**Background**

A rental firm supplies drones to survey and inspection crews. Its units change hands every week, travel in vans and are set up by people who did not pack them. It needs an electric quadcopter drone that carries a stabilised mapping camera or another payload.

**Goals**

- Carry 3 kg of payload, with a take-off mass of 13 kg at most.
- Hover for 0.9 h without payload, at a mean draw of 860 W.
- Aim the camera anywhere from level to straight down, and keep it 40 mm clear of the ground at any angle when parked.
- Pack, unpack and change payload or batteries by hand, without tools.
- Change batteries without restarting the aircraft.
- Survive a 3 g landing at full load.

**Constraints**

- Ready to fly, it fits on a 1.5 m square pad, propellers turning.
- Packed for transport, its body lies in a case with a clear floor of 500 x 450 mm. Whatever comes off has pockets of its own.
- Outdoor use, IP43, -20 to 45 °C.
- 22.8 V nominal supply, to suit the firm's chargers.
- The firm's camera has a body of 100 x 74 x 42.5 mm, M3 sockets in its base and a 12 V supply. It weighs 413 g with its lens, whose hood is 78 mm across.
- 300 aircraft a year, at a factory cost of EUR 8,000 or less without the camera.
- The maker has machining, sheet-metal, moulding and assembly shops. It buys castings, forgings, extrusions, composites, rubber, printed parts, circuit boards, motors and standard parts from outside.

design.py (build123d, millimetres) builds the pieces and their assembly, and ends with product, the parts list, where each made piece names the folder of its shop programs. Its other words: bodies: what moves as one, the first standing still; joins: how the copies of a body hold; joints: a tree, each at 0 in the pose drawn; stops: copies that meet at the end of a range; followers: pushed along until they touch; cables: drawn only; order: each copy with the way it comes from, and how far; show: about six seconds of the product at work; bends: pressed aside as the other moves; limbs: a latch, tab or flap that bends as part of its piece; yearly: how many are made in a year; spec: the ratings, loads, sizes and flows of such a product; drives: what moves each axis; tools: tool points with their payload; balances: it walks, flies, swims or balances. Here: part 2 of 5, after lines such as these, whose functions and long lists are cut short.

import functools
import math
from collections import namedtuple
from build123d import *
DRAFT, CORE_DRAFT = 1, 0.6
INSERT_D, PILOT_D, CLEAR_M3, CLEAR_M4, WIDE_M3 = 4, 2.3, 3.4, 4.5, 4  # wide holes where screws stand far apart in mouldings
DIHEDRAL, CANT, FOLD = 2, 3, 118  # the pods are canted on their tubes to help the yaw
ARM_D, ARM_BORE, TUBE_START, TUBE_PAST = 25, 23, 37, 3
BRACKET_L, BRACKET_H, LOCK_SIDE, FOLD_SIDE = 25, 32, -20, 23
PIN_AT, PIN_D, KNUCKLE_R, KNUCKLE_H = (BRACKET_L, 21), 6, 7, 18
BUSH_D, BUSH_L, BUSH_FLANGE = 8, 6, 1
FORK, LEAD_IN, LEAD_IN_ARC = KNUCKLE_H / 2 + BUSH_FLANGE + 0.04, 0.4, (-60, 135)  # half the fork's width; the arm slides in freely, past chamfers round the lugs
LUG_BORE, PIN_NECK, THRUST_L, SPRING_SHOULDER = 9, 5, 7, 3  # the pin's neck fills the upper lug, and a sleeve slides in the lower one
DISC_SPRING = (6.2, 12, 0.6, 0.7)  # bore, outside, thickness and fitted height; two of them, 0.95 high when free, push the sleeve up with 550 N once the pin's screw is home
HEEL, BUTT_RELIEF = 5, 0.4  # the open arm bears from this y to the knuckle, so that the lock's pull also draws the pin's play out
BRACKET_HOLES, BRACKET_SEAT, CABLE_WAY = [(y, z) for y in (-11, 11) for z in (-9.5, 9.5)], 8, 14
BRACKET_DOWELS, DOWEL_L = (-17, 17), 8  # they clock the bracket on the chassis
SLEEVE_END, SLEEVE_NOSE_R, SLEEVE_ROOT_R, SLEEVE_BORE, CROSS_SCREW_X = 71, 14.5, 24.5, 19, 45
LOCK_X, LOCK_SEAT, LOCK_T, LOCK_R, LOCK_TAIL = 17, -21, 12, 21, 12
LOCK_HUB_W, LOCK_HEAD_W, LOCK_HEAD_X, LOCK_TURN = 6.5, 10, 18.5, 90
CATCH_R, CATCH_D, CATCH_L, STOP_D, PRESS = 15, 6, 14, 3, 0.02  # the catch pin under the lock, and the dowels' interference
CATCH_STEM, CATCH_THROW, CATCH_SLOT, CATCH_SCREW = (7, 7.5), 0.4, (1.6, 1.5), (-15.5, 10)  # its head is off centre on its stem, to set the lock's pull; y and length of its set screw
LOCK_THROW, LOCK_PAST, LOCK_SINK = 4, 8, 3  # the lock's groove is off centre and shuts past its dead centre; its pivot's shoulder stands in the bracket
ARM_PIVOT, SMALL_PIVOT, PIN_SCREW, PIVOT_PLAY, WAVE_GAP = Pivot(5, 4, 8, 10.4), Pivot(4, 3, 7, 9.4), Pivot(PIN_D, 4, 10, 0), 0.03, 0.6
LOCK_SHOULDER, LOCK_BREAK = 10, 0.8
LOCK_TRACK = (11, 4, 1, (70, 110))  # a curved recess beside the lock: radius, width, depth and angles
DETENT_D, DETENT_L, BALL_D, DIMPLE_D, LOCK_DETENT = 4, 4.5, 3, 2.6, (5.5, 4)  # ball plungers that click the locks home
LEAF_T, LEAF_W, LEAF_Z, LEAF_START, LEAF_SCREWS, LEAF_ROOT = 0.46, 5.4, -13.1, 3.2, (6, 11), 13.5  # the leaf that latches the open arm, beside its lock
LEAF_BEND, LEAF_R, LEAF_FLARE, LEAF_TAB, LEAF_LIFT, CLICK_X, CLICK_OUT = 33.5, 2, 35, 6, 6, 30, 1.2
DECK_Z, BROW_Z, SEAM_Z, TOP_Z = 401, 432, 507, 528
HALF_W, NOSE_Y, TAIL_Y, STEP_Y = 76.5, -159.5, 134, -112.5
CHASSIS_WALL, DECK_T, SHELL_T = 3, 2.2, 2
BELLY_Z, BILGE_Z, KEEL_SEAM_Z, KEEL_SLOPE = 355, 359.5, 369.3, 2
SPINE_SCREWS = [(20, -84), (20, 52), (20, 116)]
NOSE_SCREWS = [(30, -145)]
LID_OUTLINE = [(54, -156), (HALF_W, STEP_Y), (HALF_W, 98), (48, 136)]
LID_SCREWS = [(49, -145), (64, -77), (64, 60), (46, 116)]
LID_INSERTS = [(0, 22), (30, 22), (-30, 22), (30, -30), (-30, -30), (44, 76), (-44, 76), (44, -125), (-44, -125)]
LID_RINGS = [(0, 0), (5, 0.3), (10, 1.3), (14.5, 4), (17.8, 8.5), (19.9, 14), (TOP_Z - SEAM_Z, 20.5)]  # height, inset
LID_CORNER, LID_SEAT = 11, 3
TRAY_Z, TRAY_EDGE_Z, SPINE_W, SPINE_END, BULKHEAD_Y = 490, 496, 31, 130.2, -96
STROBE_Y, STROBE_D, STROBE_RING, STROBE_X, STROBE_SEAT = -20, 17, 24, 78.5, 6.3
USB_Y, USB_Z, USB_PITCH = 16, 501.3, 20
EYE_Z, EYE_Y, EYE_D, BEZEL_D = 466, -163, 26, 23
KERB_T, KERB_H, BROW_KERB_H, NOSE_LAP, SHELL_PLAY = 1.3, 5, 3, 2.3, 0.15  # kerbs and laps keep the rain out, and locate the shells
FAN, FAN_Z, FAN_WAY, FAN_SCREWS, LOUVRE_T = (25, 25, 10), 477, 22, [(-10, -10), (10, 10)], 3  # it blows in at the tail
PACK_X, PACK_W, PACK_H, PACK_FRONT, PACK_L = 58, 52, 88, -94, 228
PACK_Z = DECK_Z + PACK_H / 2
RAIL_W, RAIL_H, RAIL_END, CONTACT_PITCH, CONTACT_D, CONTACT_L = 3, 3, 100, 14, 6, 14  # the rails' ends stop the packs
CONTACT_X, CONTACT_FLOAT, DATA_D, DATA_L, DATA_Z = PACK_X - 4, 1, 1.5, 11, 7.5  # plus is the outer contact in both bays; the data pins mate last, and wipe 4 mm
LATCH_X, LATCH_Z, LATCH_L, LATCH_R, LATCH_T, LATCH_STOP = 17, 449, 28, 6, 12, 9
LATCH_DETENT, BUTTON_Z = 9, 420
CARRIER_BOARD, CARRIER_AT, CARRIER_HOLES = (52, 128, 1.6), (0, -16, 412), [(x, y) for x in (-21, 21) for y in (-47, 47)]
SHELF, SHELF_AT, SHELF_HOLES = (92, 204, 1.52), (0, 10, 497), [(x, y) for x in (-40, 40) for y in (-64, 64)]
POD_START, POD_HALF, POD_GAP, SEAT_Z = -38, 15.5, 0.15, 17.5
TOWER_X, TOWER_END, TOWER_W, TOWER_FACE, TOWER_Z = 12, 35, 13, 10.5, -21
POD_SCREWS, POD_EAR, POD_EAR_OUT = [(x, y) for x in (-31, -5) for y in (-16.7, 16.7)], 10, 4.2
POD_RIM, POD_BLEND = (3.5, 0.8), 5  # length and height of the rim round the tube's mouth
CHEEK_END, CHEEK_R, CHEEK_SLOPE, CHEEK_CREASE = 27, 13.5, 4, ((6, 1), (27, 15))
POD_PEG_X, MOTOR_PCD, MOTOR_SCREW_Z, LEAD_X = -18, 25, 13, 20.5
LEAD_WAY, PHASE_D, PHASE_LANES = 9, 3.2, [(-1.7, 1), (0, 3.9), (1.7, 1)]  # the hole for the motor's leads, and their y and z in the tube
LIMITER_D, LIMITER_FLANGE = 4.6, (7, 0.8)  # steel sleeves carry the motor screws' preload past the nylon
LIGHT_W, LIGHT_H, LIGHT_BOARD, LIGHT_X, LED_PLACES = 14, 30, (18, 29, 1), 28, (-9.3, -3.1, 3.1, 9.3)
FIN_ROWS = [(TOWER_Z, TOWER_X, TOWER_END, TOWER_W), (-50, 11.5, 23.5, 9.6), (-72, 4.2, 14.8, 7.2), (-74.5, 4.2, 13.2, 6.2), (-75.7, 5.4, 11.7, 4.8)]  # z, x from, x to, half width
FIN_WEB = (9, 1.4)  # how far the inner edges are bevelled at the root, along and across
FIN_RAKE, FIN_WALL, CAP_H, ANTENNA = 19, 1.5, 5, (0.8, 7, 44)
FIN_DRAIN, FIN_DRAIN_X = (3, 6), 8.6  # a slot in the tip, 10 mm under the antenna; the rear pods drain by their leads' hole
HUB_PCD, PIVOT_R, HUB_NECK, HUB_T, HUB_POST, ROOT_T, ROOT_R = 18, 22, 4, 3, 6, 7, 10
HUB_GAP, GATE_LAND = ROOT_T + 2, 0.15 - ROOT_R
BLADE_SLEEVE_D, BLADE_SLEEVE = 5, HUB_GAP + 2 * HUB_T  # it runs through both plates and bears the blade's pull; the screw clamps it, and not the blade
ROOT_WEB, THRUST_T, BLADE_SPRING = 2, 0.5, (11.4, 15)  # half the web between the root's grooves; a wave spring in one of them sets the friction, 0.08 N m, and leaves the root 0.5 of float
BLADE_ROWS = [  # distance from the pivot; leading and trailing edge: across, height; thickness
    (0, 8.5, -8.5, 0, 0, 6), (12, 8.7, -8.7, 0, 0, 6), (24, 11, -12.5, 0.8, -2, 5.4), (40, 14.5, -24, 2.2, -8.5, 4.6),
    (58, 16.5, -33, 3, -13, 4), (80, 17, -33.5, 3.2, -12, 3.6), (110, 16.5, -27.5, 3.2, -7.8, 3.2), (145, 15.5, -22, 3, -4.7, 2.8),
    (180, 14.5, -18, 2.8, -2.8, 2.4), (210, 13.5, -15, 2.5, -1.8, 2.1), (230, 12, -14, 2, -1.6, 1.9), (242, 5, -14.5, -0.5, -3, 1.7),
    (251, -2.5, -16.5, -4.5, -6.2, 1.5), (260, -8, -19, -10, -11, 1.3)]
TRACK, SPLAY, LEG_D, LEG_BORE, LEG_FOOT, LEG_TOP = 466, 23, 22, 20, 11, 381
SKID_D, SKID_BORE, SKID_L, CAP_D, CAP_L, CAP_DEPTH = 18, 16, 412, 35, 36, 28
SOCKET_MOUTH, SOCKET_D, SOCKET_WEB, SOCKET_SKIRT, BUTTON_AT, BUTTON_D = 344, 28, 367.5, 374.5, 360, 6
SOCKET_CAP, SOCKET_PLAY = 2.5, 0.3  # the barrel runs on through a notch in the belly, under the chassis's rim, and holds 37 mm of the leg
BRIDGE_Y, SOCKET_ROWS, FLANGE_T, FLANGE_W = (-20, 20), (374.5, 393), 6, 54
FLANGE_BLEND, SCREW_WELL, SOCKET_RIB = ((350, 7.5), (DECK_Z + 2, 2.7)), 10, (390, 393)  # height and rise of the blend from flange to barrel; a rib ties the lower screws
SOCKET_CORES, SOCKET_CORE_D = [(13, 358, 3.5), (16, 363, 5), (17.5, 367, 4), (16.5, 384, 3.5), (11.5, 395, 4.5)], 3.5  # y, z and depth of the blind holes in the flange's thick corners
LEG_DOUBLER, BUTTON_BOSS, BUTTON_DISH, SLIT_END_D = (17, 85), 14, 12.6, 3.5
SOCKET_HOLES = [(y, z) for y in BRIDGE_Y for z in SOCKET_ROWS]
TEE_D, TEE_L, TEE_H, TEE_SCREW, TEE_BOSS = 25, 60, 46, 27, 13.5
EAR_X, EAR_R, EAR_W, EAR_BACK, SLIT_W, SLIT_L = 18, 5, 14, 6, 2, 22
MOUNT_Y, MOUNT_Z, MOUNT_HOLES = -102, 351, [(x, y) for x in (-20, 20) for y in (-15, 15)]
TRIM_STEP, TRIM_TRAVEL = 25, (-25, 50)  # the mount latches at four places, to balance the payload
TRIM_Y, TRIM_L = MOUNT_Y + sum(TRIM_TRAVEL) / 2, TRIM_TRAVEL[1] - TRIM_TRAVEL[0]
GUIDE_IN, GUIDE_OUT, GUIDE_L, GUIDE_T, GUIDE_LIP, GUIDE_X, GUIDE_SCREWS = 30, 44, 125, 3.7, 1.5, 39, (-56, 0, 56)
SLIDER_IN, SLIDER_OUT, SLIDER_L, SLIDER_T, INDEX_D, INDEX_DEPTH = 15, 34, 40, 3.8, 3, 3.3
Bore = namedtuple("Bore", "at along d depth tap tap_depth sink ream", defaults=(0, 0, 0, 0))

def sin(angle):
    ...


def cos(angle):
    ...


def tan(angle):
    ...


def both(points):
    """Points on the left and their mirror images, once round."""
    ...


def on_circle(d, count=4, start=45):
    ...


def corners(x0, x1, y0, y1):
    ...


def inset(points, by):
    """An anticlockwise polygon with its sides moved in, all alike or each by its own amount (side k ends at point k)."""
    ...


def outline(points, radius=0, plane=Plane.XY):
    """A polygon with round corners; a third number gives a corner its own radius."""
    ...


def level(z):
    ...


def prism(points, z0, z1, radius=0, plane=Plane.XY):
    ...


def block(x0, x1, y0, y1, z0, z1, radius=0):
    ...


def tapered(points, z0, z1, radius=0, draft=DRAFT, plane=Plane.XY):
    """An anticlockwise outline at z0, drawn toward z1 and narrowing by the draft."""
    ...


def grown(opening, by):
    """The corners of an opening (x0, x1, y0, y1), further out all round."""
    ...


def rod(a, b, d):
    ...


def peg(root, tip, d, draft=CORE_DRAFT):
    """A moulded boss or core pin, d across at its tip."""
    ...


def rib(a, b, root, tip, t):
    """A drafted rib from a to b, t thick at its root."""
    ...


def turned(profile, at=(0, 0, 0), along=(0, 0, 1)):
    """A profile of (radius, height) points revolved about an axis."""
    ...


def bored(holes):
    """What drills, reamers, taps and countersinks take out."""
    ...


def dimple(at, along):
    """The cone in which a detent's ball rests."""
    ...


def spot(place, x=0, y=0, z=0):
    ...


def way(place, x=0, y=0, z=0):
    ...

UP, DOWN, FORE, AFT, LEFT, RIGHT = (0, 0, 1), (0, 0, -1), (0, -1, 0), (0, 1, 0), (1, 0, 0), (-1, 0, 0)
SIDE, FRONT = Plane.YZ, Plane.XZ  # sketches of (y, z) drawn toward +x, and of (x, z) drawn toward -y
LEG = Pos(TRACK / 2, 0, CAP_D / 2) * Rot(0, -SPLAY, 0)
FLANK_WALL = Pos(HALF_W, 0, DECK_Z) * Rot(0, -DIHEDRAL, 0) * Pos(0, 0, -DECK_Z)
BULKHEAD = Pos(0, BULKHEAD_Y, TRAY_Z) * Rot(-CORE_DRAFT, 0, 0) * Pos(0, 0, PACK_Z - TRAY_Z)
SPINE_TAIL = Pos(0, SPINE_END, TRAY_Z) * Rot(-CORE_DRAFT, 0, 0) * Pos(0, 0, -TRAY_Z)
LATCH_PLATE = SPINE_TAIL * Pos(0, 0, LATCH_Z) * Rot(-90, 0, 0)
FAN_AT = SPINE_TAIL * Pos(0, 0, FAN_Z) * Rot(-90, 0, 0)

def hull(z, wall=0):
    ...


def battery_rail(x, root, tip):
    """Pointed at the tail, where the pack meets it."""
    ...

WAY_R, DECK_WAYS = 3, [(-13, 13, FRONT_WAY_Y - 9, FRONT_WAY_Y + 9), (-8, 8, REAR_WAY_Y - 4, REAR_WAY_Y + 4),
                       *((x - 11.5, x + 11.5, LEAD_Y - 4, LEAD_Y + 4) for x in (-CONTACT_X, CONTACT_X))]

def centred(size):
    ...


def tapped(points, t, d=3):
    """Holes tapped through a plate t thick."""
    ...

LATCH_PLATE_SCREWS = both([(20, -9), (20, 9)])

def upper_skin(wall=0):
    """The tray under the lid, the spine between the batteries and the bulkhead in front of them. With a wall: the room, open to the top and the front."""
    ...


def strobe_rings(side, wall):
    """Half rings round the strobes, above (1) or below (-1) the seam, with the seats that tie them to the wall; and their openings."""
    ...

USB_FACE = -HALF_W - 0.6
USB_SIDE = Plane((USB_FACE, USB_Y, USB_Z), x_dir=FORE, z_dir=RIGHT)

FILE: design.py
def upper_body_moulding():
    floor, tray = DECK_Z + SHELL_T, TRAY_Z + SHELL_T
    with BuildPart() as body:
        add(upper_skin())
        add(prism(centred((30, 9.4)), -5, 0, 4.6, USB_SIDE))
        rings, openings = strobe_rings(-1, upper_skin(1))
        add(upper_skin(SHELL_T), mode=Mode.SUBTRACT)
        add(rings)
        add(openings, mode=Mode.SUBTRACT)
        # Seat and window of the USB-C socket
        add(block(USB_FACE, USB_FACE + 3, USB_Y - 15, USB_Y + 15, TRAY_Z, SEAM_Z) & upper_skin(1))
        add([prism(centred((12, 7)), -4, 1, 3, USB_SIDE), *(rod(USB_SIDE.from_local_coords((x, 0, -4)), USB_SIDE.from_local_coords((x, 0, 1)), 2.9) for x in (-USB_PITCH / 2, USB_PITCH / 2))], mode=Mode.SUBTRACT)
        # Bosses for lid, shelf and carrier board
        for x, y in both(LID_SCREWS[1:]):
            add(peg((x, y, tray - 0.5), (x, y, SEAM_Z), 7.6))
            add([rod((x, y, SEAM_Z), (x, y, SEAM_Z - 7), INSERT_D), peg((x, y, SEAM_Z - 6), (x, y, tray), 3.6)], mode=Mode.SUBTRACT)
        for x, y in SHELF_HOLES:
            add(peg((x, y + SHELF_AT[1], tray - 0.5), (x, y + SHELF_AT[1], SHELF_AT[2]), 7.6))
            add(rod((x, y + SHELF_AT[1], SHELF_AT[2]), (x, y + SHELF_AT[1], TRAY_Z + 1.6), INSERT_D), mode=Mode.SUBTRACT)
        for x, y in CARRIER_HOLES:
            add(peg((x, y + CARRIER_AT[1], floor - 0.5), (x, y + CARRIER_AT[1], CARRIER_AT[2]), 6.4))
            add(rod((x, y + CARRIER_AT[1], CARRIER_AT[2]), (x, y + CARRIER_AT[1], floor), PILOT_D), mode=Mode.SUBTRACT)
        # Upper battery rails, screw holes and cable ways
        add([battery_rail(x, TRAY_Z, PACK_Z + PACK_H / 2 - RAIL_H) for x in (-PACK_X, PACK_X)])
        add([rod((x, y, DECK_Z), (x, y, floor), CLEAR_M3) for x, y in both(SPINE_SCREWS)], mode=Mode.SUBTRACT)
        add([prism(grown(opening, KERB_T + SHELL_PLAY), DECK_Z - 1, floor + 0.5, WAY_R + KERB_T) for opening in DECK_WAYS], mode=Mode.SUBTRACT)
    return body.part


CONNECTORS = [BULKHEAD * Pos(side * CONTACT_X, -SHELL_T, 0) * Rot(90, 0, 0) for side in (1, -1)]
CONNECTOR_H, CONNECTOR_SCREWS = 24, [(0, -8.5), (0, 8.5)]
# x, y, diameter and length: two power contacts; button line, I2C pair and signal ground
CONTACTS = [(x, y, *size) for x in (-CONTACT_PITCH / 2, CONTACT_PITCH / 2) for y, size in ((0, (CONTACT_D, CONTACT_L)), (-DATA_Z, (DATA_D, DATA_L)), (DATA_Z, (DATA_D, DATA_L)))]
UPPER_BODY_HOLES = [
    *(Bore(spot(c, x, y, -SHELL_T), way(c, z=1), d + 2 * CONTACT_FLOAT, 3) for c in CONNECTORS for x, y, d, _ in CONTACTS),
    *(Bore(spot(FAN_AT, x, y), way(FAN_AT, z=-1), d, 3) for x, y, d in ((0, 0, FAN_WAY), *((*p, 2.9) for p in FAN_SCREWS))),
    *(Bore(spot(c, x, y, -SHELL_T), way(c, z=1), CLEAR_M3, 3) for c in CONNECTORS for x, y in CONNECTOR_SCREWS),
    *(Bore(spot(LATCH_PLATE, x, y), way(LATCH_PLATE, z=-1), CLEAR_M3, 3) for x, y in LATCH_PLATE_SCREWS + both([(LATCH_X, 0)])),
    Bore(spot(SPINE_TAIL, z=BUTTON_Z), way(SPINE_TAIL, y=-1), 7.2, 3)]


def make_upper_body():
    with BuildPart() as body:
        add(upper_body_moulding())
        add(bored(UPPER_BODY_HOLES), mode=Mode.SUBTRACT)
    return body.part


def nose_skin(wall=0):
    """From the chassis's brow to the lid. With a wall: the room, open to the top, the bottom and the rear."""
    rings = []
    for z, (corner, cheek), radius in ((BROW_Z, hull(BROW_Z)[:2], 3), (SEAM_Z, LID_OUTLINE[:2], LID_CORNER)):
        beyond = tuple(b + (b - a) * 0.4 for a, b in zip(corner, cheek))
        rings.append(outline([(*p, r) for p, r in zip(inset(both([corner, beyond]), wall), (radius - wall / 2, 0, 0, radius - wall / 2))], plane=level(z)))
    return Solid.make_loft([ring.outer_wire() for ring in rings], ruled=True)


def eye_skin(wall=0):
    return peg((0, NOSE_Y + 4 + wall, EYE_Z), (0, EYE_Y + wall, EYE_Z), EYE_D - 1.5 * wall, 2)


NOSE_LUGS = [*((x, y, BROW_Z, BROW_Z + 3) for x, y in both(NOSE_SCREWS)), *((x, y, SEAM_Z - 4.2, SEAM_Z) for x, y in both(LID_SCREWS[:1]))]
NOSE_HOLES = [Bore((x, y, top), DOWN, INSERT_D, 5) if top == SEAM_Z else Bore((x, y, bottom), UP, CLEAR_M3, 4) for x, y, bottom, top in NOSE_LUGS]
EYE_SCREW_X, EYE_SEAT_Y = 17, -146.5


def nose_lap(side):
    """A lip that runs on behind the upright seam, inside the upper body's wall."""
    foot, head = BROW_Z + BROW_KERB_H + 0.5, SEAM_Z - LIP_DEPTH - 1
    low, high = (HALF_W - 0.4 - SHELL_T - SHELL_PLAY - (TRAY_Z - z) * tan(CORE_DRAFT) for z in (foot, head))
    with BuildPart() as lap:
        add(tapered([(low, foot), (high, head), (high - KERB_T, head), (low - KERB_T, foot)], 5 - STEP_Y, -STEP_Y - NOSE_LAP, draft=CORE_DRAFT, plane=FRONT))
        add(tapered([(HALF_W, foot + 0.1), (HALF_W, head - 0.1), (high - 0.5, head - 0.1), (low - 0.5, foot + 0.1)], 5 - STEP_Y, -STEP_Y, draft=CORE_DRAFT, plane=FRONT))
        add(nose_skin(1), mode=Mode.INTERSECT)
    return lap.part if side > 0 else lap.part.mirror(SIDE)


def nose_moulding():
    with BuildPart() as nose:
        add([nose_skin(), eye_skin()])
        add(block(-99, 99, STEP_Y, 0, BROW_Z - 1, SEAM_Z + 1), mode=Mode.SUBTRACT)
        add([nose_skin(SHELL_T), eye_skin(SHELL_T)], mode=Mode.SUBTRACT)
        add([nose_lap(1), nose_lap(-1)])
        # Lugs for the screws into the chassis and from the lid, bosses for the camera
        for x, y, bottom, top in NOSE_LUGS:
            add(tapered(corners(x - 4.8, x + 4.8, bottom, top), -NOSE_Y - 1.5, -y - 4.5, draft=CORE_DRAFT, plane=FRONT) & nose_skin(1))
        for x in (-EYE_SCREW_X, EYE_SCREW_X):
            add(peg((x, NOSE_Y + 3, EYE_Z), (x, EYE_SEAT_Y, EYE_Z), 6))
            add(peg((x, EYE_SEAT_Y, EYE_Z), (x, EYE_SEAT_Y - 8.6, EYE_Z), PILOT_D - 0.1), mode=Mode.SUBTRACT)
        add(rod((0, EYE_Y - 1, EYE_Z), (0, EYE_Y + 4, EYE_Z), BEZEL_D - 2), mode=Mode.SUBTRACT)
    return nose.part


def make_nose():
    with BuildPart() as nose:
        add(nose_moulding())
        add(bored(NOSE_HOLES), mode=Mode.SUBTRACT)
    return nose.part


@functools.cache
def lid_skin(wall=0):
    """The lid's crown. With a wall: the room under it."""
    rings = []
    for k, (height, by) in enumerate(LID_RINGS):
        lean = 90 * (k / (len(LID_RINGS) - 1)) ** 1.3
        rings.append(outline(inset(both(LID_OUTLINE), by + wall * cos(lean)), LID_CORNER - wall / 2, level(SEAM_Z + height - wall * sin(lean))))
    return Solid.make_loft([ring.outer_wire() for ring in rings])


LIP_IN, LIP_T, LIP_DEPTH = 2.3, 1.3, 3
SEAL_D, SEAL_W, SEAL_DEPTH, SEAL_LAND = 1.6, 1.4, 1.1, 0.8  # the groove grips the cord, and the lid squeezes it by 31 %


def make_lid():
    plan = both(LID_OUTLINE)
    with BuildPart() as lid:
        add(lid_skin())
        add(lid_skin(SHELL_T), mode=Mode.SUBTRACT)
        # A lip that locates it in the upper body
        with BuildPart() as lip:
            add(tapered(inset(plan, LIP_IN), SEAM_Z + 0.001, SEAM_Z - LIP_DEPTH, LID_CORNER - 1, CORE_DRAFT))
            add(tapered(inset(plan, 1.4), SEAM_Z, SEAM_Z + 17, LID_CORNER - 1, CORE_DRAFT) & lid_skin(1))
            add(tapered(inset(plan, LIP_IN + LIP_T - 0.1), SEAM_Z - LIP_DEPTH - 1, SEAM_Z + 18, LID_CORNER - 2, CORE_DRAFT), mode=Mode.SUBTRACT)
            add([block(-99, 99, STROBE_Y - 14, USB_Y + 18, SEAM_Z - 9, SEAM_Z), *(block(x - 6, x + 6, -170, -135, SEAM_Z - 9, SEAM_Z) for x, _ in both(LID_SCREWS[:1]))], mode=Mode.SUBTRACT)
        rings, openings = strobe_rings(1, lid_skin(1))
        add(rings)
        add(openings, mode=Mode.SUBTRACT)
        # The seal's groove
        with BuildPart(mode=Mode.SUBTRACT):
            add(prism(inset(plan, SEAL_LAND), SEAM_Z, SEAM_Z + SEAL_DEPTH, LID_CORNER - SEAL_LAND))
            add(prism(inset(plan, SEAL_LAND + SEAL_W), SEAM_Z - 1, SEAM_Z + 9, LID_CORNER - SEAL_W), mode=Mode.SUBTRACT)
        # Wells for the screws, and bosses for the accessory inserts
        with BuildPart():
            add([*(peg((x, y, TOP_Z), (x, y, SEAM_Z), 9.4) for x, y in both(LID_SCREWS)), *(peg((x, y, TOP_Z), (x, y, TOP_Z - 7), 7.6) for x, y in LID_INSERTS)])
            add(lid_skin(1), mode=Mode.INTERSECT)
        add([*(peg((x, y, TOP_Z + 1), (x, y, SEAM_Z + LID_SEAT), 6) for x, y in both(LID_SCREWS)), *(rod((x, y, TOP_Z + 1), (x, y, TOP_Z - 5.5), INSERT_D) for x, y in LID_INSERTS)], mode=Mode.SUBTRACT)
        add([rod((x, y, SEAM_Z - 1), (x, y, SEAM_Z + LID_SEAT + 1), WIDE_M3) for x, y in both(LID_SCREWS)], mode=Mode.SUBTRACT)
    return lid.part


STROBE_BACK = -STROBE_SEAT - 1.6
STROBE_PROFILE = [(0, 7.5), (STROBE_D / 2 - 0.15, 7.5, 7.4), (STROBE_D / 2, -STROBE_SEAT - 0.1), (STROBE_D / 2 + 1.5, -STROBE_SEAT - 0.1), (STROBE_D / 2 + 1.5, STROBE_BACK),
                  (STROBE_D / 2 - 1.5, STROBE_BACK), (STROBE_D / 2 - 1.7, 6, 6), (0, 6)]


def make_strobe_dome():
    with BuildPart() as dome:
        revolve(outline(STROBE_PROFILE, plane=Plane.XZ), Axis.Z)
    return dome.part


BEZEL_PROFILE = [(7.5, -4), (BEZEL_D / 2 - 1.35, -4), (BEZEL_D / 2 - 1.05, -3.7), (BEZEL_D / 2 - 1.05, 0), (BEZEL_D / 2, 0), (BEZEL_D / 2, 0.6), (BEZEL_D / 2 - 0.4, 1), (9.05, 1), (9.05, -1), (7.5, -1)]


def make_camera_bezel():
    with BuildPart() as bezel:
        revolve(outline(BEZEL_PROFILE, plane=Plane.XZ), Axis.Z)
    return bezel.part


def shoulder_seat(top, length, pivot=SMALL_PIVOT):
    """The bore and the recess for a shoulder screw of that length and its wave washer."""
    return [rod((0, 0, -1), (0, 0, top), pivot.d + PIVOT_PLAY), rod((0, 0, length - WAVE_GAP), (0, 0, top + 1), pivot.seat)]


LATCH_OUTLINE = corners(-LATCH_R, LATCH_L, -LATCH_R, LATCH_R)


def make_battery_lock():
    """A bar that turns down behind its battery, onto a stop pin; a ball detent keeps it there."""
    with BuildPart() as lock:
        extrude(outline(LATCH_OUTLINE, LATCH_R), LATCH_T, dir=UP)
        chamfer(lock.edges().group_by(Axis.Z)[-1] + lock.edges().group_by(Axis.Z)[0], LOCK_BREAK)
        add([*shoulder_seat(LATCH_T, LOCK_SHOULDER), dimple((LATCH_DETENT, 0, 0), UP)], mode=Mode.SUBTRACT)
    return lock.part


# ---------------------------------------------------------------- arm hinge

PIN, LUG_R = Vector(*PIN_AT), KNUCKLE_R - 0.1
STOP_WAY, STOP_SIDE = Vector(cos(FOLD), sin(FOLD)), Vector(-sin(FOLD), cos(FOLD))
FORK_FLOOR = PIN + STOP_SIDE * KNUCKLE_R  # the knuckle's flat meets this face when the arm is folded
LOCK_FLARE = math.degrees(math.atan((LOCK_HEAD_W - LOCK_HUB_W) / LOCK_HEAD_X))
LOCK_STOP = (LOCK_X - LOCK_HUB_W - 8 * tan(LOCK_FLARE) - STOP_D / 2 * cos(LOCK_FLARE), LOCK_SEAT, 8 - STOP_D / 2 * sin(LOCK_FLARE))
BRACKET_PLAN = [(0, LOCK_SIDE), (3, LOCK_SEAT), (BRACKET_L - BUTT_RELIEF, LOCK_SEAT, 0.8), (BRACKET_L, HEEL), (BRACKET_L, FOLD_SIDE), (0, FOLD_SIDE, 0.8)]
BRACKET_SINK, BRACKET_WAY = 7.5, (SLEEVE_BORE, 4)  # the screws' counterbores; diameter and start of the cable's wide way
LOCK_THREAD, STOP_SEAT = Bore((LOCK_X, LOCK_SEAT, 0), AFT, 3.3, 10.2, ARM_PIVOT.thread, 9.1), Bore(LOCK_STOP, AFT, 2.8, 5, ream=STOP_D - PRESS)
LOCK_DIMPLES = [spot(Pos(LOCK_X, LOCK_SEAT, 0) * Rot(90, 0, turn), *LOCK_DETENT) for turn in (0, LOCK_TURN)]
BRACKET_JIG_HOLES = [*(Bore((x, LOCK_SEAT, LEAF_Z), AFT, 2.05, 5.3, 2.5, 4.4) for x in LEAF_SCREWS), *(Bore((0, y, 0), LEFT, 2.8, 5.5, ream=STOP_D - PRESS) for y in BRACKET_DOWELS)]


def bracket_outline():
    with BuildSketch() as plan:
        add(outline(BRACKET_PLAN))
        with Locations(PIN_AT):
            Circle(LUG_R)
    return plan.sketch


def lock_track():
    """On the lock's seat."""
    radius, width, _, (start, end) = LOCK_TRACK
    with BuildSketch() as track:
        with BuildLine() as line:
            CenterArc((LOCK_X, 0), radius, start, end - start)
        SlotArc(line.wire(), width)
    return FRONT.offset(-LOCK_SEAT).from_local_coords(track.sketch)

def make_hinge_bracket():
    with BuildPart() as bracket:
        extrude(bracket_outline(), BRACKET_H / 2, both=True)
        # The fork; its floor is the fold stop
        fork = [FORK_FLOOR + STOP_WAY * a - STOP_SIDE * b for a, b in ((-30, 0), (-30, 30), (30, 30), (30, 0))]
        add(prism([(p.X, p.Y) for p in fork], -FORK, FORK), mode=Mode.SUBTRACT)
        for side in (1, -1):
            lead = outline([(LUG_R - LEAD_IN, side * FORK), (LUG_R + LEAD_IN, side * FORK), (LUG_R + LEAD_IN, side * (FORK + 2 * LEAD_IN))], plane=Plane.XZ)
            add(Pos(*PIN_AT) * Rot(0, 0, LEAD_IN_ARC[0]) * Solid.revolve(lead, LEAD_IN_ARC[1] - LEAD_IN_ARC[0], Axis.Z), mode=Mode.SUBTRACT)
        add(bored([Bore((*PIN_AT, side * BRACKET_H / 2), (0, 0, -side), LUG_BORE, BRACKET_H / 2, sink=LUG_BORE + 2 * LEAD_IN) for side in (1, -1)]), mode=Mode.SUBTRACT)
        # Cable way and sunk screws, hidden by the open arm
        add([rod((-1, 0, 0), (BRACKET_L, 0, 0), CABLE_WAY), rod((BRACKET_WAY[1], 0, 0), (BRACKET_L, 0, 0), BRACKET_WAY[0])], mode=Mode.SUBTRACT)
        for y, z in BRACKET_HOLES:
            add([rod((-1, y, z), (BRACKET_L, y, z), CLEAR_M4), rod((BRACKET_SEAT, y, z), (BRACKET_L + 9, y, z), BRACKET_SINK)], mode=Mode.SUBTRACT)
        # The lock's pivot and its stop pin
        add([*bored([LOCK_THREAD]), *(rod(at, Vector(at) + (0, depth, 0), d) for at, depth, d in ((LOCK_THREAD.at, LOCK_SINK, ARM_PIVOT.d), (LOCK_STOP, STOP_SEAT.depth, STOP_SEAT.ream)))], mode=Mode.SUBTRACT)
        extrude(lock_track(), LOCK_TRACK[2], dir=AFT, mode=Mode.SUBTRACT)
        # The detent's dimples, the leaf's threads and the dowels' seats
        add([*(dimple(at, AFT) for at in LOCK_DIMPLES), *bored(BRACKET_JIG_HOLES)], mode=Mode.SUBTRACT)
    return bracket.part


def sleeve_flank(x):
    """Half the sleeve's width at x."""
    return -LOCK_SIDE + (SLEEVE_NOSE_FLAT + LOCK_SIDE) * (x - BRACKET_L) / (SLEEVE_END - BRACKET_L)


KNUCKLE_END, SLEEVE_NOSE_FLAT, LUG_ROOM = 39, SLEEVE_NOSE_R + 0.3, 2 * KNUCKLE_R + 1.8
BOND_D, BOND_LEAD = ARM_D + 0.1, 0.4  # the tube's glued seat
CATCH_X = LOCK_X + CATCH_R
SLEEVE_HOLES = [Bore((CATCH_X, CATCH_SCREW[0], BRACKET_H / 2), DOWN, 2.5, 15, 3, 13.5), Bore((CATCH_X, -sleeve_flank(CATCH_X), CATCH_THROW), AFT, CATCH_STEM[0] - 0.2, 6.5, ream=CATCH_STEM[0]),
                Bore((CLICK_X, -sleeve_flank(CLICK_X), LEAF_Z), AFT, STOP_D - 0.2, 5.5, ream=STOP_D - PRESS),
                *(Bore((CROSS_SCREW_X, 0, side * 15.5), (0, 0, -side), 2.5, 7, 3, 5) for side in (1, -1))]


def knuckle_outline():
    with BuildSketch() as plan:
        with Locations(PIN_AT):
            Circle(KNUCKLE_R - 0.2)
        add(outline([(BRACKET_L, PIN.Y - KNUCKLE_R - 1), (KNUCKLE_END, PIN.Y - KNUCKLE_R - 1), (KNUCKLE_END, PIN.Y + KNUCKLE_R, 3), (BRACKET_L + 1.7, PIN.Y + KNUCKLE_R), (BRACKET_L, PIN.Y + KNUCKLE_R - 0.2)]))
    return plan.sketch


def sleeve_skin():
    """A cone with four flats, and the knuckle."""
    with BuildPart() as skin:
        add(turned([(0, BRACKET_L), (SLEEVE_ROOT_R, BRACKET_L), (SLEEVE_NOSE_R, SLEEVE_END), (0, SLEEVE_END)], along=LEFT))
        add(prism([(x, side * sleeve_flank(x)) for x, side in ((BRACKET_L, -1), (SLEEVE_END, -1), (SLEEVE_END, 1), (BRACKET_L, 1))], -30, 30), mode=Mode.INTERSECT)
        add(prism([(BRACKET_L, -BRACKET_H / 2), (SLEEVE_END, -SLEEVE_NOSE_FLAT), (SLEEVE_END, SLEEVE_NOSE_FLAT), (BRACKET_L, BRACKET_H / 2)], -30, 30, plane=FRONT), mode=Mode.INTERSECT)
        # Room for the bracket's lugs
        add(rod((*PIN_AT, -30), (*PIN_AT, 30), LUG_ROOM), mode=Mode.SUBTRACT)
        extrude(knuckle_outline(), KNUCKLE_H / 2, both=True)
    return skin.part


def make_root_sleeve():
    with BuildPart() as sleeve:
        add(sleeve_skin())
        add(rod((*PIN_AT, -KNUCKLE_H), (*PIN_AT, KNUCKLE_H), BUSH_D), mode=Mode.SUBTRACT)
        bond = BOND_D / 2
        add(turned([(0, BRACKET_L - 1), (SLEEVE_BORE / 2, BRACKET_L - 1), (SLEEVE_BORE / 2, TUBE_START), (bond, TUBE_START), (bond, SLEEVE_END - BOND_LEAD), (bond + BOND_LEAD, SLEEVE_END), (0, SLEEVE_END)], along=LEFT), mode=Mode.SUBTRACT)
        add(bored(SLEEVE_HOLES), mode=Mode.SUBTRACT)
    return sleeve.part


THRUST_Z = -KNUCKLE_H / 2 - BUSH_FLANGE - THRUST_L  # the sleeve's lower face
PIN_L, PIN_HEAD = BRACKET_H / 2 - THRUST_Z + 2 * DISC_SPRING[3] - SPRING_SHOULDER, (11, 1.6)
PIN_PROFILE = [(0, -PIN_L), *(point for r, z, top in ((PIN_D / 2 - 0.01, -PIN_L, -PIN_NECK), (LUG_BORE / 2 - 0.01, -PIN_NECK, 0)) for point in ((r - LEAD_IN, z), (r, z + LEAD_IN), (r, top))),
               (PIN_HEAD[0] / 2, 0), (PIN_HEAD[0] / 2, 0.8), (PIN_HEAD[0] / 2 - 0.8, PIN_HEAD[1]), (0, PIN_HEAD[1])]
PIN_THREAD = Bore((0, 0, -PIN_L), UP, 3.3, 11, 4, 8.5)


def make_hinge_pin():
    with BuildPart() as pin:
        revolve(outline(PIN_PROFILE, plane=Plane.XZ), Axis.Z)
        add(bored([PIN_THREAD]), mode=Mode.SUBTRACT)
    return pin.part


LOCK_STEP, LOCK_STEP_X = 5.5, -5  # under the tail
LOCK_GROOVE, GROOVE_W, LOCK_PRELOAD = 6, CATCH_D + 1.2, 0.015
CATCH_TOP = LOCK_SEAT - LOCK_GROOVE + 0.3
GROOVE_CENTRE, DETENT_SEAT = Vector(-LOCK_THROW * cos(LOCK_PAST), LOCK_THROW * sin(LOCK_PAST)), Bore((*LOCK_DETENT, 0), UP, DETENT_D - 0.2, DETENT_L + 0.7, ream=DETENT_D - PRESS)


CATCH_PROFILE = [(0, 0), (CATCH_STEM[0] / 2 - 0.315, 0), (CATCH_STEM[0] / 2 - 0.015, 0.3), (CATCH_STEM[0] / 2 - 0.015, CATCH_STEM[1]), (0, CATCH_STEM[1])]


def make_catch_pin():
    """An eccentric, drawn at the middle of its 0.8 mm of adjustment. It is turned out until the lock takes 0.9 N m to shut, and held by its set screw.
    That is about 0.2 mm, of which half takes up the play of pivot and hinge; the lock then pulls with 200 N. Wear is taken up in the same way."""
    with BuildPart() as pin:
        revolve(outline(CATCH_PROFILE, plane=Plane.XZ), Axis.Z)
        with BuildSketch(level(CATCH_STEM[1])):
            with Locations((CATCH_THROW, 0)):
                Circle(CATCH_D / 2)
        extrude(amount=CATCH_L - CATCH_STEM[1])
        add(block(-CATCH_D, CATCH_D, -CATCH_SLOT[0] / 2, CATCH_SLOT[0] / 2, CATCH_L - CATCH_SLOT[1], CATCH_L), mode=Mode.SUBTRACT)
    return pin.part


def lock_groove():
    """An arc whose outer flank bears on the catch pin; its blind end stops the lock."""
    to_pin = Vector(CATCH_R, 0) - GROOVE_CENTRE
    radius, shut = to_pin.length + (CATCH_D - GROOVE_W) / 2 - LOCK_PRELOAD, math.degrees(math.atan2(to_pin.Y, to_pin.X))
    with BuildSketch() as groove:
        with BuildLine() as track:
            CenterArc(GROOVE_CENTRE, radius, shut, -55)
        SlotArc(track.wire(), GROOVE_W)
    return groove.sketch


def lock_outline():
    with BuildSketch() as plan:
        add(outline([(-LOCK_TAIL, -LOCK_HUB_W + 1.2, 3), (0, -LOCK_HUB_W), (LOCK_HEAD_X, -LOCK_HEAD_W), (LOCK_R + 1, -LOCK_HEAD_W),
                     (LOCK_R + 1, LOCK_HEAD_W), (LOCK_HEAD_X, LOCK_HEAD_W), (0, LOCK_HUB_W), (-LOCK_TAIL, LOCK_HUB_W - 1.2, 3)]))
        Circle(LOCK_R, mode=Mode.INTERSECT)
    return plan.sketch


def make_arm_lock():
    """A lever whose curved groove closes over the sleeve's catch pin with 0.3 to spare, draws the arm tight, and goes past centre to its stop: the arm's pull keeps it shut."""
    with BuildPart() as lock:
        extrude(lock_outline(), LOCK_T, dir=UP)
        chamfer(lock.edges().group_by(Axis.Z)[-1], LOCK_BREAK)
        add(block(-20, LOCK_STEP_X, -20, 20, 0, LOCK_STEP), mode=Mode.SUBTRACT)
        extrude(lock_groove(), LOCK_GROOVE, dir=UP, mode=Mode.SUBTRACT)
        add([*shoulder_seat(LOCK_T, LOCK_SHOULDER - LOCK_SINK, ARM_PIVOT), rod(DETENT_SEAT.at, (*LOCK_DETENT, DETENT_SEAT.depth), DETENT_SEAT.ream)], mode=Mode.SUBTRACT)
    return lock.part


def leaf_outline(end):
    """Flat, out to that end: two screw holes, and the window that drops over the sleeve's click pin."""
    with BuildSketch() as plan:
        add(outline([(end, -LEAF_W / 2), (end, LEAF_W / 2), (LEAF_START, LEAF_W / 2, 1.5), (LEAF_START, -LEAF_W / 2, 1.5)]))
        with Locations(*((x, 0) for x in LEAF_SCREWS)):
            Circle(2.7 / 2, mode=Mode.SUBTRACT)
        with Locations((CLICK_X - 0.5, 0)):
            SlotCenterToCenter(1, STOP_D + 0.3, mode=Mode.SUBTRACT)
    return plan.sketch


def make_arm_latch():
    """The opening arm lifts it by its flared tab and clicks home; it then holds the arm by itself. A fingertip lifts the tab to fold."""
    knee = Axis((LEAF_BEND, 0, LEAF_T + LEAF_R), FORE)
    with BuildPart() as leaf:
        extrude(leaf_outline(LEAF_BEND), LEAF_T, dir=UP)
        add(Solid.revolve(outline(corners(-LEAF_W / 2, LEAF_W / 2, 0, LEAF_T), plane=SIDE.offset(LEAF_BEND)), LEAF_FLARE, knee))
        add(prism([(LEAF_BEND, -LEAF_W / 2), (LEAF_BEND + LEAF_TAB, -LEAF_W / 2, 2), (LEAF_BEND + LEAF_TAB, LEAF_W / 2, 2), (LEAF_BEND, LEAF_W / 2)], 0, LEAF_T).rotate(knee, LEAF_FLARE))
    return leaf.part


# ---------------------------------------------------------------- motor pod

TOWER_PLAN = [(TOWER_X, -TOWER_W), (TOWER_END - 3, -TOWER_W), (TOWER_END, -TOWER_FACE), (TOWER_END, TOWER_FACE), (TOWER_END - 3, TOWER_W), (TOWER_X, TOWER_W)]
POD_FLOOR, POD_SKIRT, FIN_TONGUE = -16, -18, 23


def pod_barrel(side):
    """Half of the clamp round the tube, with its rim, its flat flanks and its four ears."""
    with BuildPart() as barrel:
        for half, r, start, end in ((POD_HALF, 12, POD_START + 1, TOWER_X + 1), (POD_HALF + POD_RIM[1], 11, POD_START, POD_START + POD_RIM[0])):
            add(prism([(-half, 0), (half, 0), (half - 0.3, side * half, r), (0.3 - half, side * half, r)], start - 1, end + 1, plane=SIDE) & tapered(corners(start, end, -30, 30), 0, side * 20))
        add(tapered(corners(POD_SCREWS[0][0], POD_SCREWS[-1][0], -POD_HALF - 0.2, POD_HALF + 0.2), 0, side * (POD_EAR - 0.5)))
        for x, y in POD_SCREWS:
            add(tapered(corners(x - 4.3, x + 4.3, *sorted((y * 0.5, y + math.copysign(POD_EAR_OUT, y)))), 0, side * POD_EAR, 2))
    return barrel.part


def pod_cheeks(side):
    """The flat flanks beyond the ears, which slope down into the tower. Under the motor a crease runs across them; under the tube the barrel blends into the tower."""
    inner, outer, start, rings = TOWER_W - 0.6, POD_HALF + 0.2, POD_SCREWS[-1][0] + 3.8, []
    for y, by in ((-outer, CHEEK_SLOPE), (-inner, 0), (inner, 0), (outer, CHEEK_SLOPE)):
        end, high, r = (CHEEK_END - by, SEAT_Z + 1, 0) if side > 0 else (CHEEK_END - by, CHEEK_R + 1 - by, CHEEK_R - by)
        rings.append(outline([(start, 0), (end, 0), (end - high * tan(DRAFT), side * high, r), (start + high * tan(DRAFT), side * high)], plane=FRONT.offset(y)))
    with BuildPart() as cheeks:
        loft(rings, ruled=True)
        add(tapered(corners(POD_START, TOWER_END, -outer, outer), 0, side * SEAT_Z), mode=Mode.INTERSECT)
        if side > 0:
            crease = prism([*CHEEK_CREASE, *((x, SEAT_Z + 1) for x, _ in CHEEK_CREASE[::-1])], -POD_HALF - 2, POD_HALF + 2, plane=FRONT)
            add(crease - tapered([(0, -outer - 0.2), (TOWER_END, 1.6 - outer), (TOWER_END, outer - 1.6), (0, outer + 0.2)], 0, SEAT_Z + 2), mode=Mode.SUBTRACT)
        else:
            foot, face = POD_HALF - 0.4, TOWER_X + 0.5
            blend = turned([(foot - 1, face - POD_BLEND - 0.5), (foot, face - POD_BLEND - 0.5), (foot, face, POD_BLEND), (foot + POD_BLEND + 0.3, face), (foot + POD_BLEND + 0.3, face + 1), (foot - 1, face + 1)], along=LEFT)
            add(blend & tapered(corners(0, TOWER_END, 1 - inner, inner - 1), 0, TOWER_Z))
    return cheeks.part


def pod_room(side, more=0):
    """The tube's trough, the chamber for wires and light, and the light's window; larger all round by more."""
    wide, high = LIGHT_W / 2 + more, LIGHT_H / 2 + 0.05 + more
    with BuildPart() as room:
        add(rod((POD_START - 40, 0, 0), (TUBE_PAST + 2, 0, 0), ARM_D + 2 * more))
        add(tapered(corners(POD_START - 50, TUBE_PAST + 0.3 + more, -20, 20), -side, side * 16), mode=Mode.INTERSECT)
        add(tapered(inset(corners(TUBE_PAST - 1.5, TOWER_X + 6, -10.5, 10.5), -more), -side, side * (11.5 + more), 1))
        add(tapered(inset(TOWER_PLAN, 2.1 - more), -side, side * (more - POD_FLOOR), 0.6))
        add(prism([(-wide - 0.25, -side), (wide + 0.25, -side), (wide + 0.05, side * high, 1.5), (-wide - 0.05, side * high, 1.5)], TOWER_END - 4, TOWER_END + 40, plane=SIDE))
    return room.part


def pod_half(side):
    """What both halves share: clamp, tower, the light's window and the ribs that hold the light board."""
    with BuildPart() as pod:
        add([pod_barrel(side), pod_cheeks(side), tapered(TOWER_PLAN, 0, SEAT_Z if side > 0 else TOWER_Z, 1.5)])
        if side > 0:
            add(tapered(corners(-17, TOWER_X + 8, -14.3, 14.3), 2, SEAT_Z, 6))
        add(pod_room(side), mode=Mode.SUBTRACT)
        for y in (-1, 1):
            add(rib((LIGHT_X - 0.9, y * 7.6), (LIGHT_X - 0.9, y * 11.5), side * (0.5 - POD_FLOOR), 0, 1.7))
        add(block(-50, 50, -30, 30, -side * 5, side * POD_GAP), mode=Mode.SUBTRACT)
    return pod.part


def make_motor_pod():
    with BuildPart() as pod:
        add(pod_half(1))
        for x, y in on_circle(MOTOR_PCD):
            add([peg((x, y, 0), (x, y, MOTOR_SCREW_Z), LIMITER_FLANGE[0] + 0.2), rod((x, y, 0), (x, y, SEAT_Z), LIMITER_D)], mode=Mode.SUBTRACT)
        add([rod((x, y, 0), (x, y, 7.5), INSERT_D) for x, y in POD_SCREWS], mode=Mode.SUBTRACT)
        add(peg((LEAD_X, 0, 9), (LEAD_X, 0, SEAT_Z), LEAD_WAY), mode=Mode.SUBTRACT)
        # Cored out under the motor
        add([tapered(corners(x0, x1, side * y - 1.8, side * y + 1.8), SEAT_Z, floor, 1.5) for x0, x1, y, floor in ((-4.4, 0, 10.5, 11.5), (-2, 4.8, 11.3, 13)) for side in (1, -1)], mode=Mode.SUBTRACT)
    return pod.part


def make_pod_clamp():
    with BuildPart() as clamp:
        add(pod_half(-1))
        add([peg((x, y, -POD_EAR), (x, y, 0), CLEAR_M3 - 0.1) for x, y in POD_SCREWS], mode=Mode.SUBTRACT)
        # A peg that squares the pod on its tube; the fin's socket and the antenna lead's hole
        add(peg((POD_PEG_X, 0, -ARM_D / 2 - 1), (POD_PEG_X, 0, -ARM_BORE / 2 + 0.5), 3.8))
        add(prism(inset(TOWER_PLAN, 2), TOWER_Z, POD_SKIRT, 0.6), mode=Mode.SUBTRACT)
        add(rod((LEAD_X, 0, POD_FLOOR + 1), (LEAD_X, 0, TOWER_Z), 7), mode=Mode.SUBTRACT)
    return clamp.part


def fin_skin(wall=0):
    """With a wall: the room, which ends above the round tip."""
    rings = []
    for k, (z, x0, x1, half) in enumerate(FIN_ROWS[:3] if wall else FIN_ROWS):
        bevel = max(2.8 - 0.6 * k, 1.6)
        along, across = bevel if k else FIN_WEB[0], FIN_WEB[1]
        plan = [(x0, across - half), (x0 + along, -half), (x1 - bevel, -half), (x1, bevel - half), (x1, half - bevel), (x1 - bevel, half), (x0 + along, half), (x0, half - across)]
        tip = (wall - 3) * (wall and k == 2)
        rings.append(outline([(x + tip * tan(FIN_RAKE), y) for x, y in inset(plan, 0.35 + wall)], 1.2 - wall / 2, level(z + tip)))
    return Solid.make_loft([ring.outer_wire() for ring in rings], ruled=True)


def fin_drain(more=0):
    """Along the fin's rake."""
    return Pos(FIN_DRAIN_X, 0, FIN_ROWS[-1][0]) * Rot(0, FIN_RAKE, 0) * tapered(inset(centred(FIN_DRAIN), -more), 4, -1, 1 + more)


def make_antenna_fin():
    with BuildPart() as fin:
        add(fin_skin())
        add([fin_skin(FIN_WALL), fin_drain()], mode=Mode.SUBTRACT)
        # Tongues that enter the pod
        for side in (-1, 1):
            for rows in (((-16, 9.4, 10.2, 4), (0, 9.6, 11.6, 3.6)), ((0, 9.6, 10.9, 3.6), (2.5, 9.65, 10.85, 3.5))):
                loft([outline(corners(-half, half, *sorted((side * a, side * b))), plane=Plane((FIN_TONGUE + z * tan(FIN_RAKE), 0, TOWER_Z + z))) for z, a, b, half in rows], ruled=True)
    return fin.part


def make_pod_cap():
    plan = inset(TOWER_PLAN, 0.35)
    with BuildPart() as cap:
        loft([outline(inset(plan, by), 1.2, level(TOWER_Z - depth)) for depth, by in ((0, 0), (2.5, 0.4), (4.2, 1.5), (CAP_H, 3))])
        add(prism(inset(TOWER_PLAN, 2.1), TOWER_Z, POD_SKIRT - 0.4, 0.6))
        add(tapered(inset(TOWER_PLAN, 3.3), POD_SKIRT, TOWER_Z - CAP_H + 1.8, 0.5), mode=Mode.SUBTRACT)
    return cap.part


LENS_FLANGE, LENS_FRONT = (TOWER_END + by - LIGHT_X - LIGHT_BOARD[2] for by in (-2.5, 1))


def make_light_lens():
    """On its own z, which points out along the arm from the light board's face."""
    with BuildPart() as lens:
        add(tapered(centred(LIGHT_BOARD), 0, LENS_FLANGE, 2.5))
        add(tapered(centred((LIGHT_W, LIGHT_H)), 0, LENS_FRONT, 1.5))
        add(tapered(centred((LIGHT_W - 2.6, LIGHT_H - 4)), 0, LENS_FRONT - 1.6, 1), mode=Mode.SUBTRACT)
        add([turned([(0, -2.5), (1.6, -2.3), (2.9, -1.5), (0, -1.5)], (0, y, LENS_FRONT)) for y in LED_PLACES])
    return lens.part


# ---------------------------------------------------------------- propeller

HUB_SCREWS = on_circle(HUB_PCD)
HUB_BOSS, HUB_END_R, HUB_WAIST, HUB_BREAK, HUB_PIVOTS = 25.4, 8.5, 13, 1.2, [(PIVOT_R, 0), (-PIVOT_R, 0)]
HUB_HOLE, HUB_SINK, SHAFT_D = 3.2, (5.8, 1.6), 6


def hub_outline():
    with BuildSketch() as plan:
        SlotCenterToCenter(2 * PIVOT_R, HUB_WAIST)
        Circle(HUB_BOSS / 2)
        with Locations(*HUB_PIVOTS):
            Circle(HUB_END_R)
        fillet(plan.vertices(), 3.5)
    return plan.sketch


def make_propeller_hub():
    deck = HUB_NECK + HUB_T
    with BuildPart() as hub:
        Cylinder(HUB_BOSS / 2, HUB_NECK, align=(Align.CENTER, Align.CENTER, Align.MIN))
        with BuildSketch(level(HUB_NECK)):
            add(hub_outline())
        extrude(amount=HUB_T)
        with BuildSketch(level(deck)):
            with Locations(*HUB_SCREWS):
                Circle(HUB_POST / 2)
        extrude(amount=HUB_GAP)
        with Locations(level(deck + HUB_GAP)):
            with Locations(*HUB_SCREWS):
                Hole(HUB_HOLE / 2)
            with Locations(*HUB_PIVOTS):
                Hole(BLADE_SLEEVE_D / 2)
            Hole(SHAFT_D / 2)  # pilot on the motor's shaft
    return hub.part


def make_hub_plate():
    with BuildPart() as plate:
        extrude(hub_outline(), HUB_T, dir=UP)
        chamfer(plate.edges().group_by(Axis.Z)[-1], HUB_BREAK)
        with Locations(level(HUB_T)):
            with Locations(*HUB_PIVOTS):
                Hole(BLADE_SLEEVE_D / 2)
            with Locations(*HUB_SCREWS):
                CounterBoreHole(HUB_HOLE / 2, HUB_SINK[0] / 2, HUB_SINK[1])
    return plate.part


def blade_section(x, lead, trail, lead_z, trail_z, thickness):
    """An aerofoil across the blade; it is an oval at the root, and gains camber and a thin trailing edge further out."""
    foil = min(1, max(0, (x - 12) / 46))
    points = []
    for k in range(16):
        angle = 90 + k * 22.5
        u = (1 - cos(angle)) / 2
        half = thickness / 2 * math.copysign(round(abs(sin(angle)), 9) ** (1 - 0.45 * foil * u), sin(angle)) * (1 + 0.3 * foil * cos(angle)) / (1 + 0.04 * foil)
        points.append(Vector(x, lead + (trail - lead) * u, blade_camber(x, lead, trail, lead_z, trail_z, u) + half))
    return Wire([Edge.make_spline(points, periodic=True, parameters=list(range(17)))])


def blade_camber(x, lead, trail, lead_z, trail_z, u):
    return lead_z + (trail_z - lead_z) * u + 0.16 * min(1, max(0, (x - 12) / 46)) * (lead - trail) * u * (1 - u)


def make_blade_ccw():
    """Blades are conditioned, weighed and paired to 0.05 g, and each propeller is balanced on a mandrel before it is fitted."""
    with BuildPart() as blade:
        add(Solid.make_loft([blade_section(*row) for row in BLADE_ROWS]))
        add(turned([(0, -ROOT_T / 2), (ROOT_R - 0.4, -ROOT_T / 2, 1), (ROOT_R, 0), (ROOT_R - 0.4, ROOT_T / 2, 1), (0, ROOT_T / 2)]))
        # The pivot's bore and the gate's land; the root is cored out round the washers
        add([rod((0, 0, -ROOT_T), (0, 0, ROOT_T), BLADE_SLEEVE_D + 0.15), block(-20, GATE_LAND, -9, 9, -9, 9), *(turned([(5.6, side * ROOT_WEB), (7.6, side * ROOT_WEB), (8, side * 4), (5.2, side * 4)]) for side in (1, -1))], mode=Mode.SUBTRACT)
    return blade.part


def make_blade_cw():
    with BuildPart() as blade:
        add(make_blade_ccw())
        mirror(about=Plane.XZ, mode=Mode.REPLACE)
    return blade.part


# ---------------------------------------------------------------- landing gear

def clamp_ears(z, back):
    """The two ears of a slit collar, still joined; the clamp screw lies along y at height z, and a gusset runs back from the mouth."""
    with BuildPart() as ears:
        with BuildSketch(FRONT):
            with Locations((EAR_X, z)):
                Circle(EAR_R)
            add(outline([(x, z + back * h) for x, h in ((9, -EAR_R - 0.6), (EAR_X + 0.3, 0.01 - EAR_R), (EAR_X + 1.8, EAR_R - 0.35), (9, EAR_R + 3.8))][::back]))
        extrude(amount=EAR_W, both=True)
        add(prism([(EAR_X + x, side * (EAR_W / 2 - x * tan(CORE_DRAFT))) for x, side in ((-12, -1), (9, -1), (9, 1), (-12, 1))], z - 15, z + 15), mode=Mode.INTERSECT)
    return ears.part


def clamp_slit(mouth, end):
    return prism([(5, -SLIT_W / 2 + 0.1), (30, -SLIT_W / 2 - 0.2), (30, SLIT_W / 2 + 0.2), (5, SLIT_W / 2 - 0.1)], mouth, end)


def clamp_holes(place, z, side):
    """Clearance through the lever's ear, and the insert's seat in the other."""
    return [Bore(spot(place, EAR_X, y * EAR_W / 2, z), way(place, y=-y), d, EAR_W / 2 - 0.6) for y, d in ((side, CLEAR_M4), (-side, 5))]


SOCKET_EAR = SOCKET_MOUTH + EAR_BACK
SOCKET_BORES = [*clamp_holes(LEG, SOCKET_EAR, 1), *(Bore(spot(LEG, 0, -side * 15, BUTTON_AT), (0, side, 0), BUTTON_D + 0.2, 8, sink=BUTTON_DISH) for side in (1, -1)),  # dished for a fingertip
                Bore(spot(LEG, SOCKET_D / 2, 0, SOCKET_MOUTH + SLIT_L), way(LEG, x=-1), SLIT_END_D, 4),
                *(Bore(spot(FLANK_WALL, FLANGE_T, y, z), way(FLANK_WALL, x=-1), CLEAR_M3, FLANGE_T + 1.5) for y, z in SOCKET_HOLES)]


def inboard(out=0):
    """All that lies inside the chassis's left flank, or within out of it."""
    knee = KEEL_SEAM_Z - 1.5
    return prism([(0, 200), (hull(knee)[2][0] + out, 200), (hull(knee)[2][0] + out, knee), (hull(500)[2][0] + out, 500), (0, 500)], -90, 90, plane=FRONT)


def socket_barrel(play=0):
    """Round the leg's top, at its full wall; with play: the notch for it in the belly."""
    return rod(spot(LEG, z=SOCKET_MOUTH), spot(LEG, z=LEG_TOP + SOCKET_CAP + 10 * play), SOCKET_D + 2 * play)


def under_web():
    return LEG * prism([(2, 300), (2, SOCKET_WEB), (-58, SOCKET_WEB + 60 * tan(DRAFT)), (-58, 300)], -60, 60, plane=FRONT)


def socket_flange():
    """Its face rises toward the barrel, and its skirt runs out into the barrel's web."""
    r, half, top = SOCKET_D / 2, FLANGE_W / 2, LEG_TOP + 32
    sections = [both([(half + 3, -1), (half + 3, FLANGE_T), (half - 7, FLANGE_T, 12), (r - 4, FLANGE_T + rise)]) for _, rise in FLANGE_BLEND]
    with BuildPart() as flange:
        loft([FLANK_WALL * outline(section, plane=Plane((0, 0, z), x_dir=AFT, z_dir=DOWN)) for section, (z, _) in zip(sections, FLANGE_BLEND)], ruled=True)
        add(LEG * tapered(both([(r + 0.5, SOCKET_WEB - 1), (r + 2.5, SOCKET_SKIRT, 7), (half + 0.4, SOCKET_SKIRT, 4), (half - 0.4, top, 4)]), -20, 20, draft=1.5, plane=SIDE), mode=Mode.INTERSECT)
        for y, z in SOCKET_HOLES:
            seat = Vector(spot(FLANK_WALL, FLANGE_T, y, z - 0.5))
            add(peg(seat + way(LEG, x=12), seat - way(LEG, x=3), SCREW_WELL) - FLANK_WALL * block(-9, FLANGE_T, -half, half, z - 9, z + 9), mode=Mode.SUBTRACT)
    return flange.part

def leg_socket_moulding():
    """In the left socket's place on the chassis. A 3 g landing on a skid's end, or with 50 N of drag, stresses it to 80 MPa at most."""
    r, floor = SOCKET_D / 2, LEG_TOP + SOCKET_CAP
    with BuildPart() as socket:
        # The barrel, and its web back to the flange
        add([LEG * prism([(1, 0.15 - r), (1, r - 0.15), (-30, r + 2), (-30, -r - 2)], SOCKET_WEB, 430), socket_flange()])
        add(under_web(), mode=Mode.SUBTRACT)
        add(rod(spot(LEG, z=SOCKET_MOUTH), spot(LEG, z=430), SOCKET_D))
        add([inboard(), prism([(0, DECK_Z + 2), (130, DECK_Z - 3), (130, 460), (0, 460)], -40, 40, plane=FRONT)], mode=Mode.SUBTRACT)
        add([socket_barrel(), LEG * clamp_ears(SOCKET_EAR, 1), rod(spot(LEG, 0, -15, BUTTON_AT), spot(LEG, 0, 15, BUTTON_AT), BUTTON_BOSS)])
        add(LEG * turned([(0, SOCKET_MOUTH - 1), (LEG_D / 2 + 1.5, SOCKET_MOUTH - 1), (LEG_D / 2 + 0.05, SOCKET_MOUTH + 0.5), (LEG_D / 2 + 0.05, LEG_TOP), (0, LEG_TOP)]), mode=Mode.SUBTRACT)
        add(LEG * clamp_slit(SOCKET_MOUTH - 1, SOCKET_MOUTH + SLIT_L), mode=Mode.SUBTRACT)
        # Cored out from the back
        add([peg(Vector(seat) - way(LEG, x=9), seat, SOCKET_CORE_D) for side in (1, -1) for seat in (spot(FLANK_WALL, deep, side * y, z) for y, z, deep in SOCKET_CORES)], mode=Mode.SUBTRACT)
        with BuildPart(mode=Mode.SUBTRACT):
            add(LEG * prism([(r - 3, -r + 3.8, r - 4.4), (r - 3, r - 3.8, r - 4.4), (-30, r + 2), (-30, -r - 2)], LEG_TOP, 430))
            add([LEG * prism([(20, high + 0.3), (-40, high - 0.4), (-40, low + 0.4), (20, low - 0.3)], -40, 40, plane=FRONT) for low, high in ((LEG_TOP - 1, floor + 1.5), SOCKET_RIB)], mode=Mode.SUBTRACT)
            add(prism([(0, DECK_Z - 1), (130, DECK_Z - 7), (130, 460), (0, 460)], -40, 40, plane=FRONT), mode=Mode.SUBTRACT)
    return socket.part


def make_leg_socket():
    with BuildPart() as socket:
        add(leg_socket_moulding())
        add(bored(SOCKET_BORES), mode=Mode.SUBTRACT)
    return socket.part


TEE_EAR = TEE_H - EAR_BACK
TEE_ROWS = [(2, 11, 27), (9, 12.2, 21), (13, 12.9, 16.4), (18, 13.25, 14.2), (26, 13.25, 13.3), (36, 13.25, 13.25), (TEE_H, 13.25, 13.25)]  # height, half thickness, half length
TEE_BORES = [*clamp_holes(Pos(0, 0, 0), TEE_EAR, -1), Bore((0, -TEE_BOSS, TEE_SCREW), AFT, 3.2, 29)]


def skid_tee_moulding():
    with BuildPart() as tee:
        for z, x, y in TEE_ROWS:
            with BuildSketch(level(z)):
                Ellipse(y, x, rotation=90)
        loft()
        add([rod((0, -TEE_L / 2, 0), (0, TEE_L / 2, 0), TEE_D), rod((0, -TEE_BOSS, TEE_SCREW), (0, TEE_BOSS, TEE_SCREW), 7.5), clamp_ears(TEE_EAR, -1)])
        add(rod((0, -TEE_L, 0), (0, TEE_L, 0), SKID_D + 0.1), mode=Mode.SUBTRACT)
        add(turned([(0, LEG_FOOT), (LEG_D / 2 + 0.05, LEG_FOOT), (LEG_D / 2 + 0.05, TEE_H - 0.5), (LEG_D / 2 + 1.5, TEE_H + 1), (0, TEE_H + 1)]), mode=Mode.SUBTRACT)
        add(clamp_slit(TEE_H + 1, TEE_H - SLIT_L), mode=Mode.SUBTRACT)
    return tee.part


def make_skid_tee():
    with BuildPart() as tee:
        add(skid_tee_moulding())
        add(bored(TEE_BORES), mode=Mode.SUBTRACT)
    return tee.part


CAP_BORE = SKID_D - 0.5  # stretched over the skid
SKID_CAP_PROFILE = [(CAP_BORE / 2, 0), (13.5, 0, 1), (14.2, 3), (16, 5.2, 1.2), (14, 8, 1), (16.2, 11.4, 1.2), (14.6, 14.6, 1), (15.8, 17), (CAP_D / 2 + 0.5, 19.4, 1.3), (15.8, 22, 0.8),
                    (CAP_D / 2 + 0.5, 24.6, 1.3), (15.6, 27.2), (9.5, CAP_L, 12), (0, CAP_L), (0, CAP_DEPTH), (CAP_BORE / 2, CAP_DEPTH)]


def make_skid_cap():
    with BuildPart() as cap:
        revolve(outline(SKID_CAP_PROFILE, plane=Plane.XZ), Axis.Z)
    return cap.part


# ---------------------------------------------------------------- damped payload mount

INDEX_HOLES = [Bore((GUIDE_X, y - TRIM_L / 2, 0), UP, INDEX_D + 0.1, 5) for y in range(0, TRIM_L + 1, TRIM_STEP)]
GUIDE_BORES = [Bore((GUIDE_X, y, 0), UP, CLEAR_M3, 5, sink=6.8) for y in GUIDE_SCREWS]
GROOVE_R, SLIDER_HOLES = 2.9, tapped([p for p in MOUNT_HOLES if p[0] > 0], SLIDER_T)
TONGUE_Z, TONGUE_X = BELLY_Z - GUIDE_T + GUIDE_LIP - MOUNT_Z, GUIDE_IN - 0.3
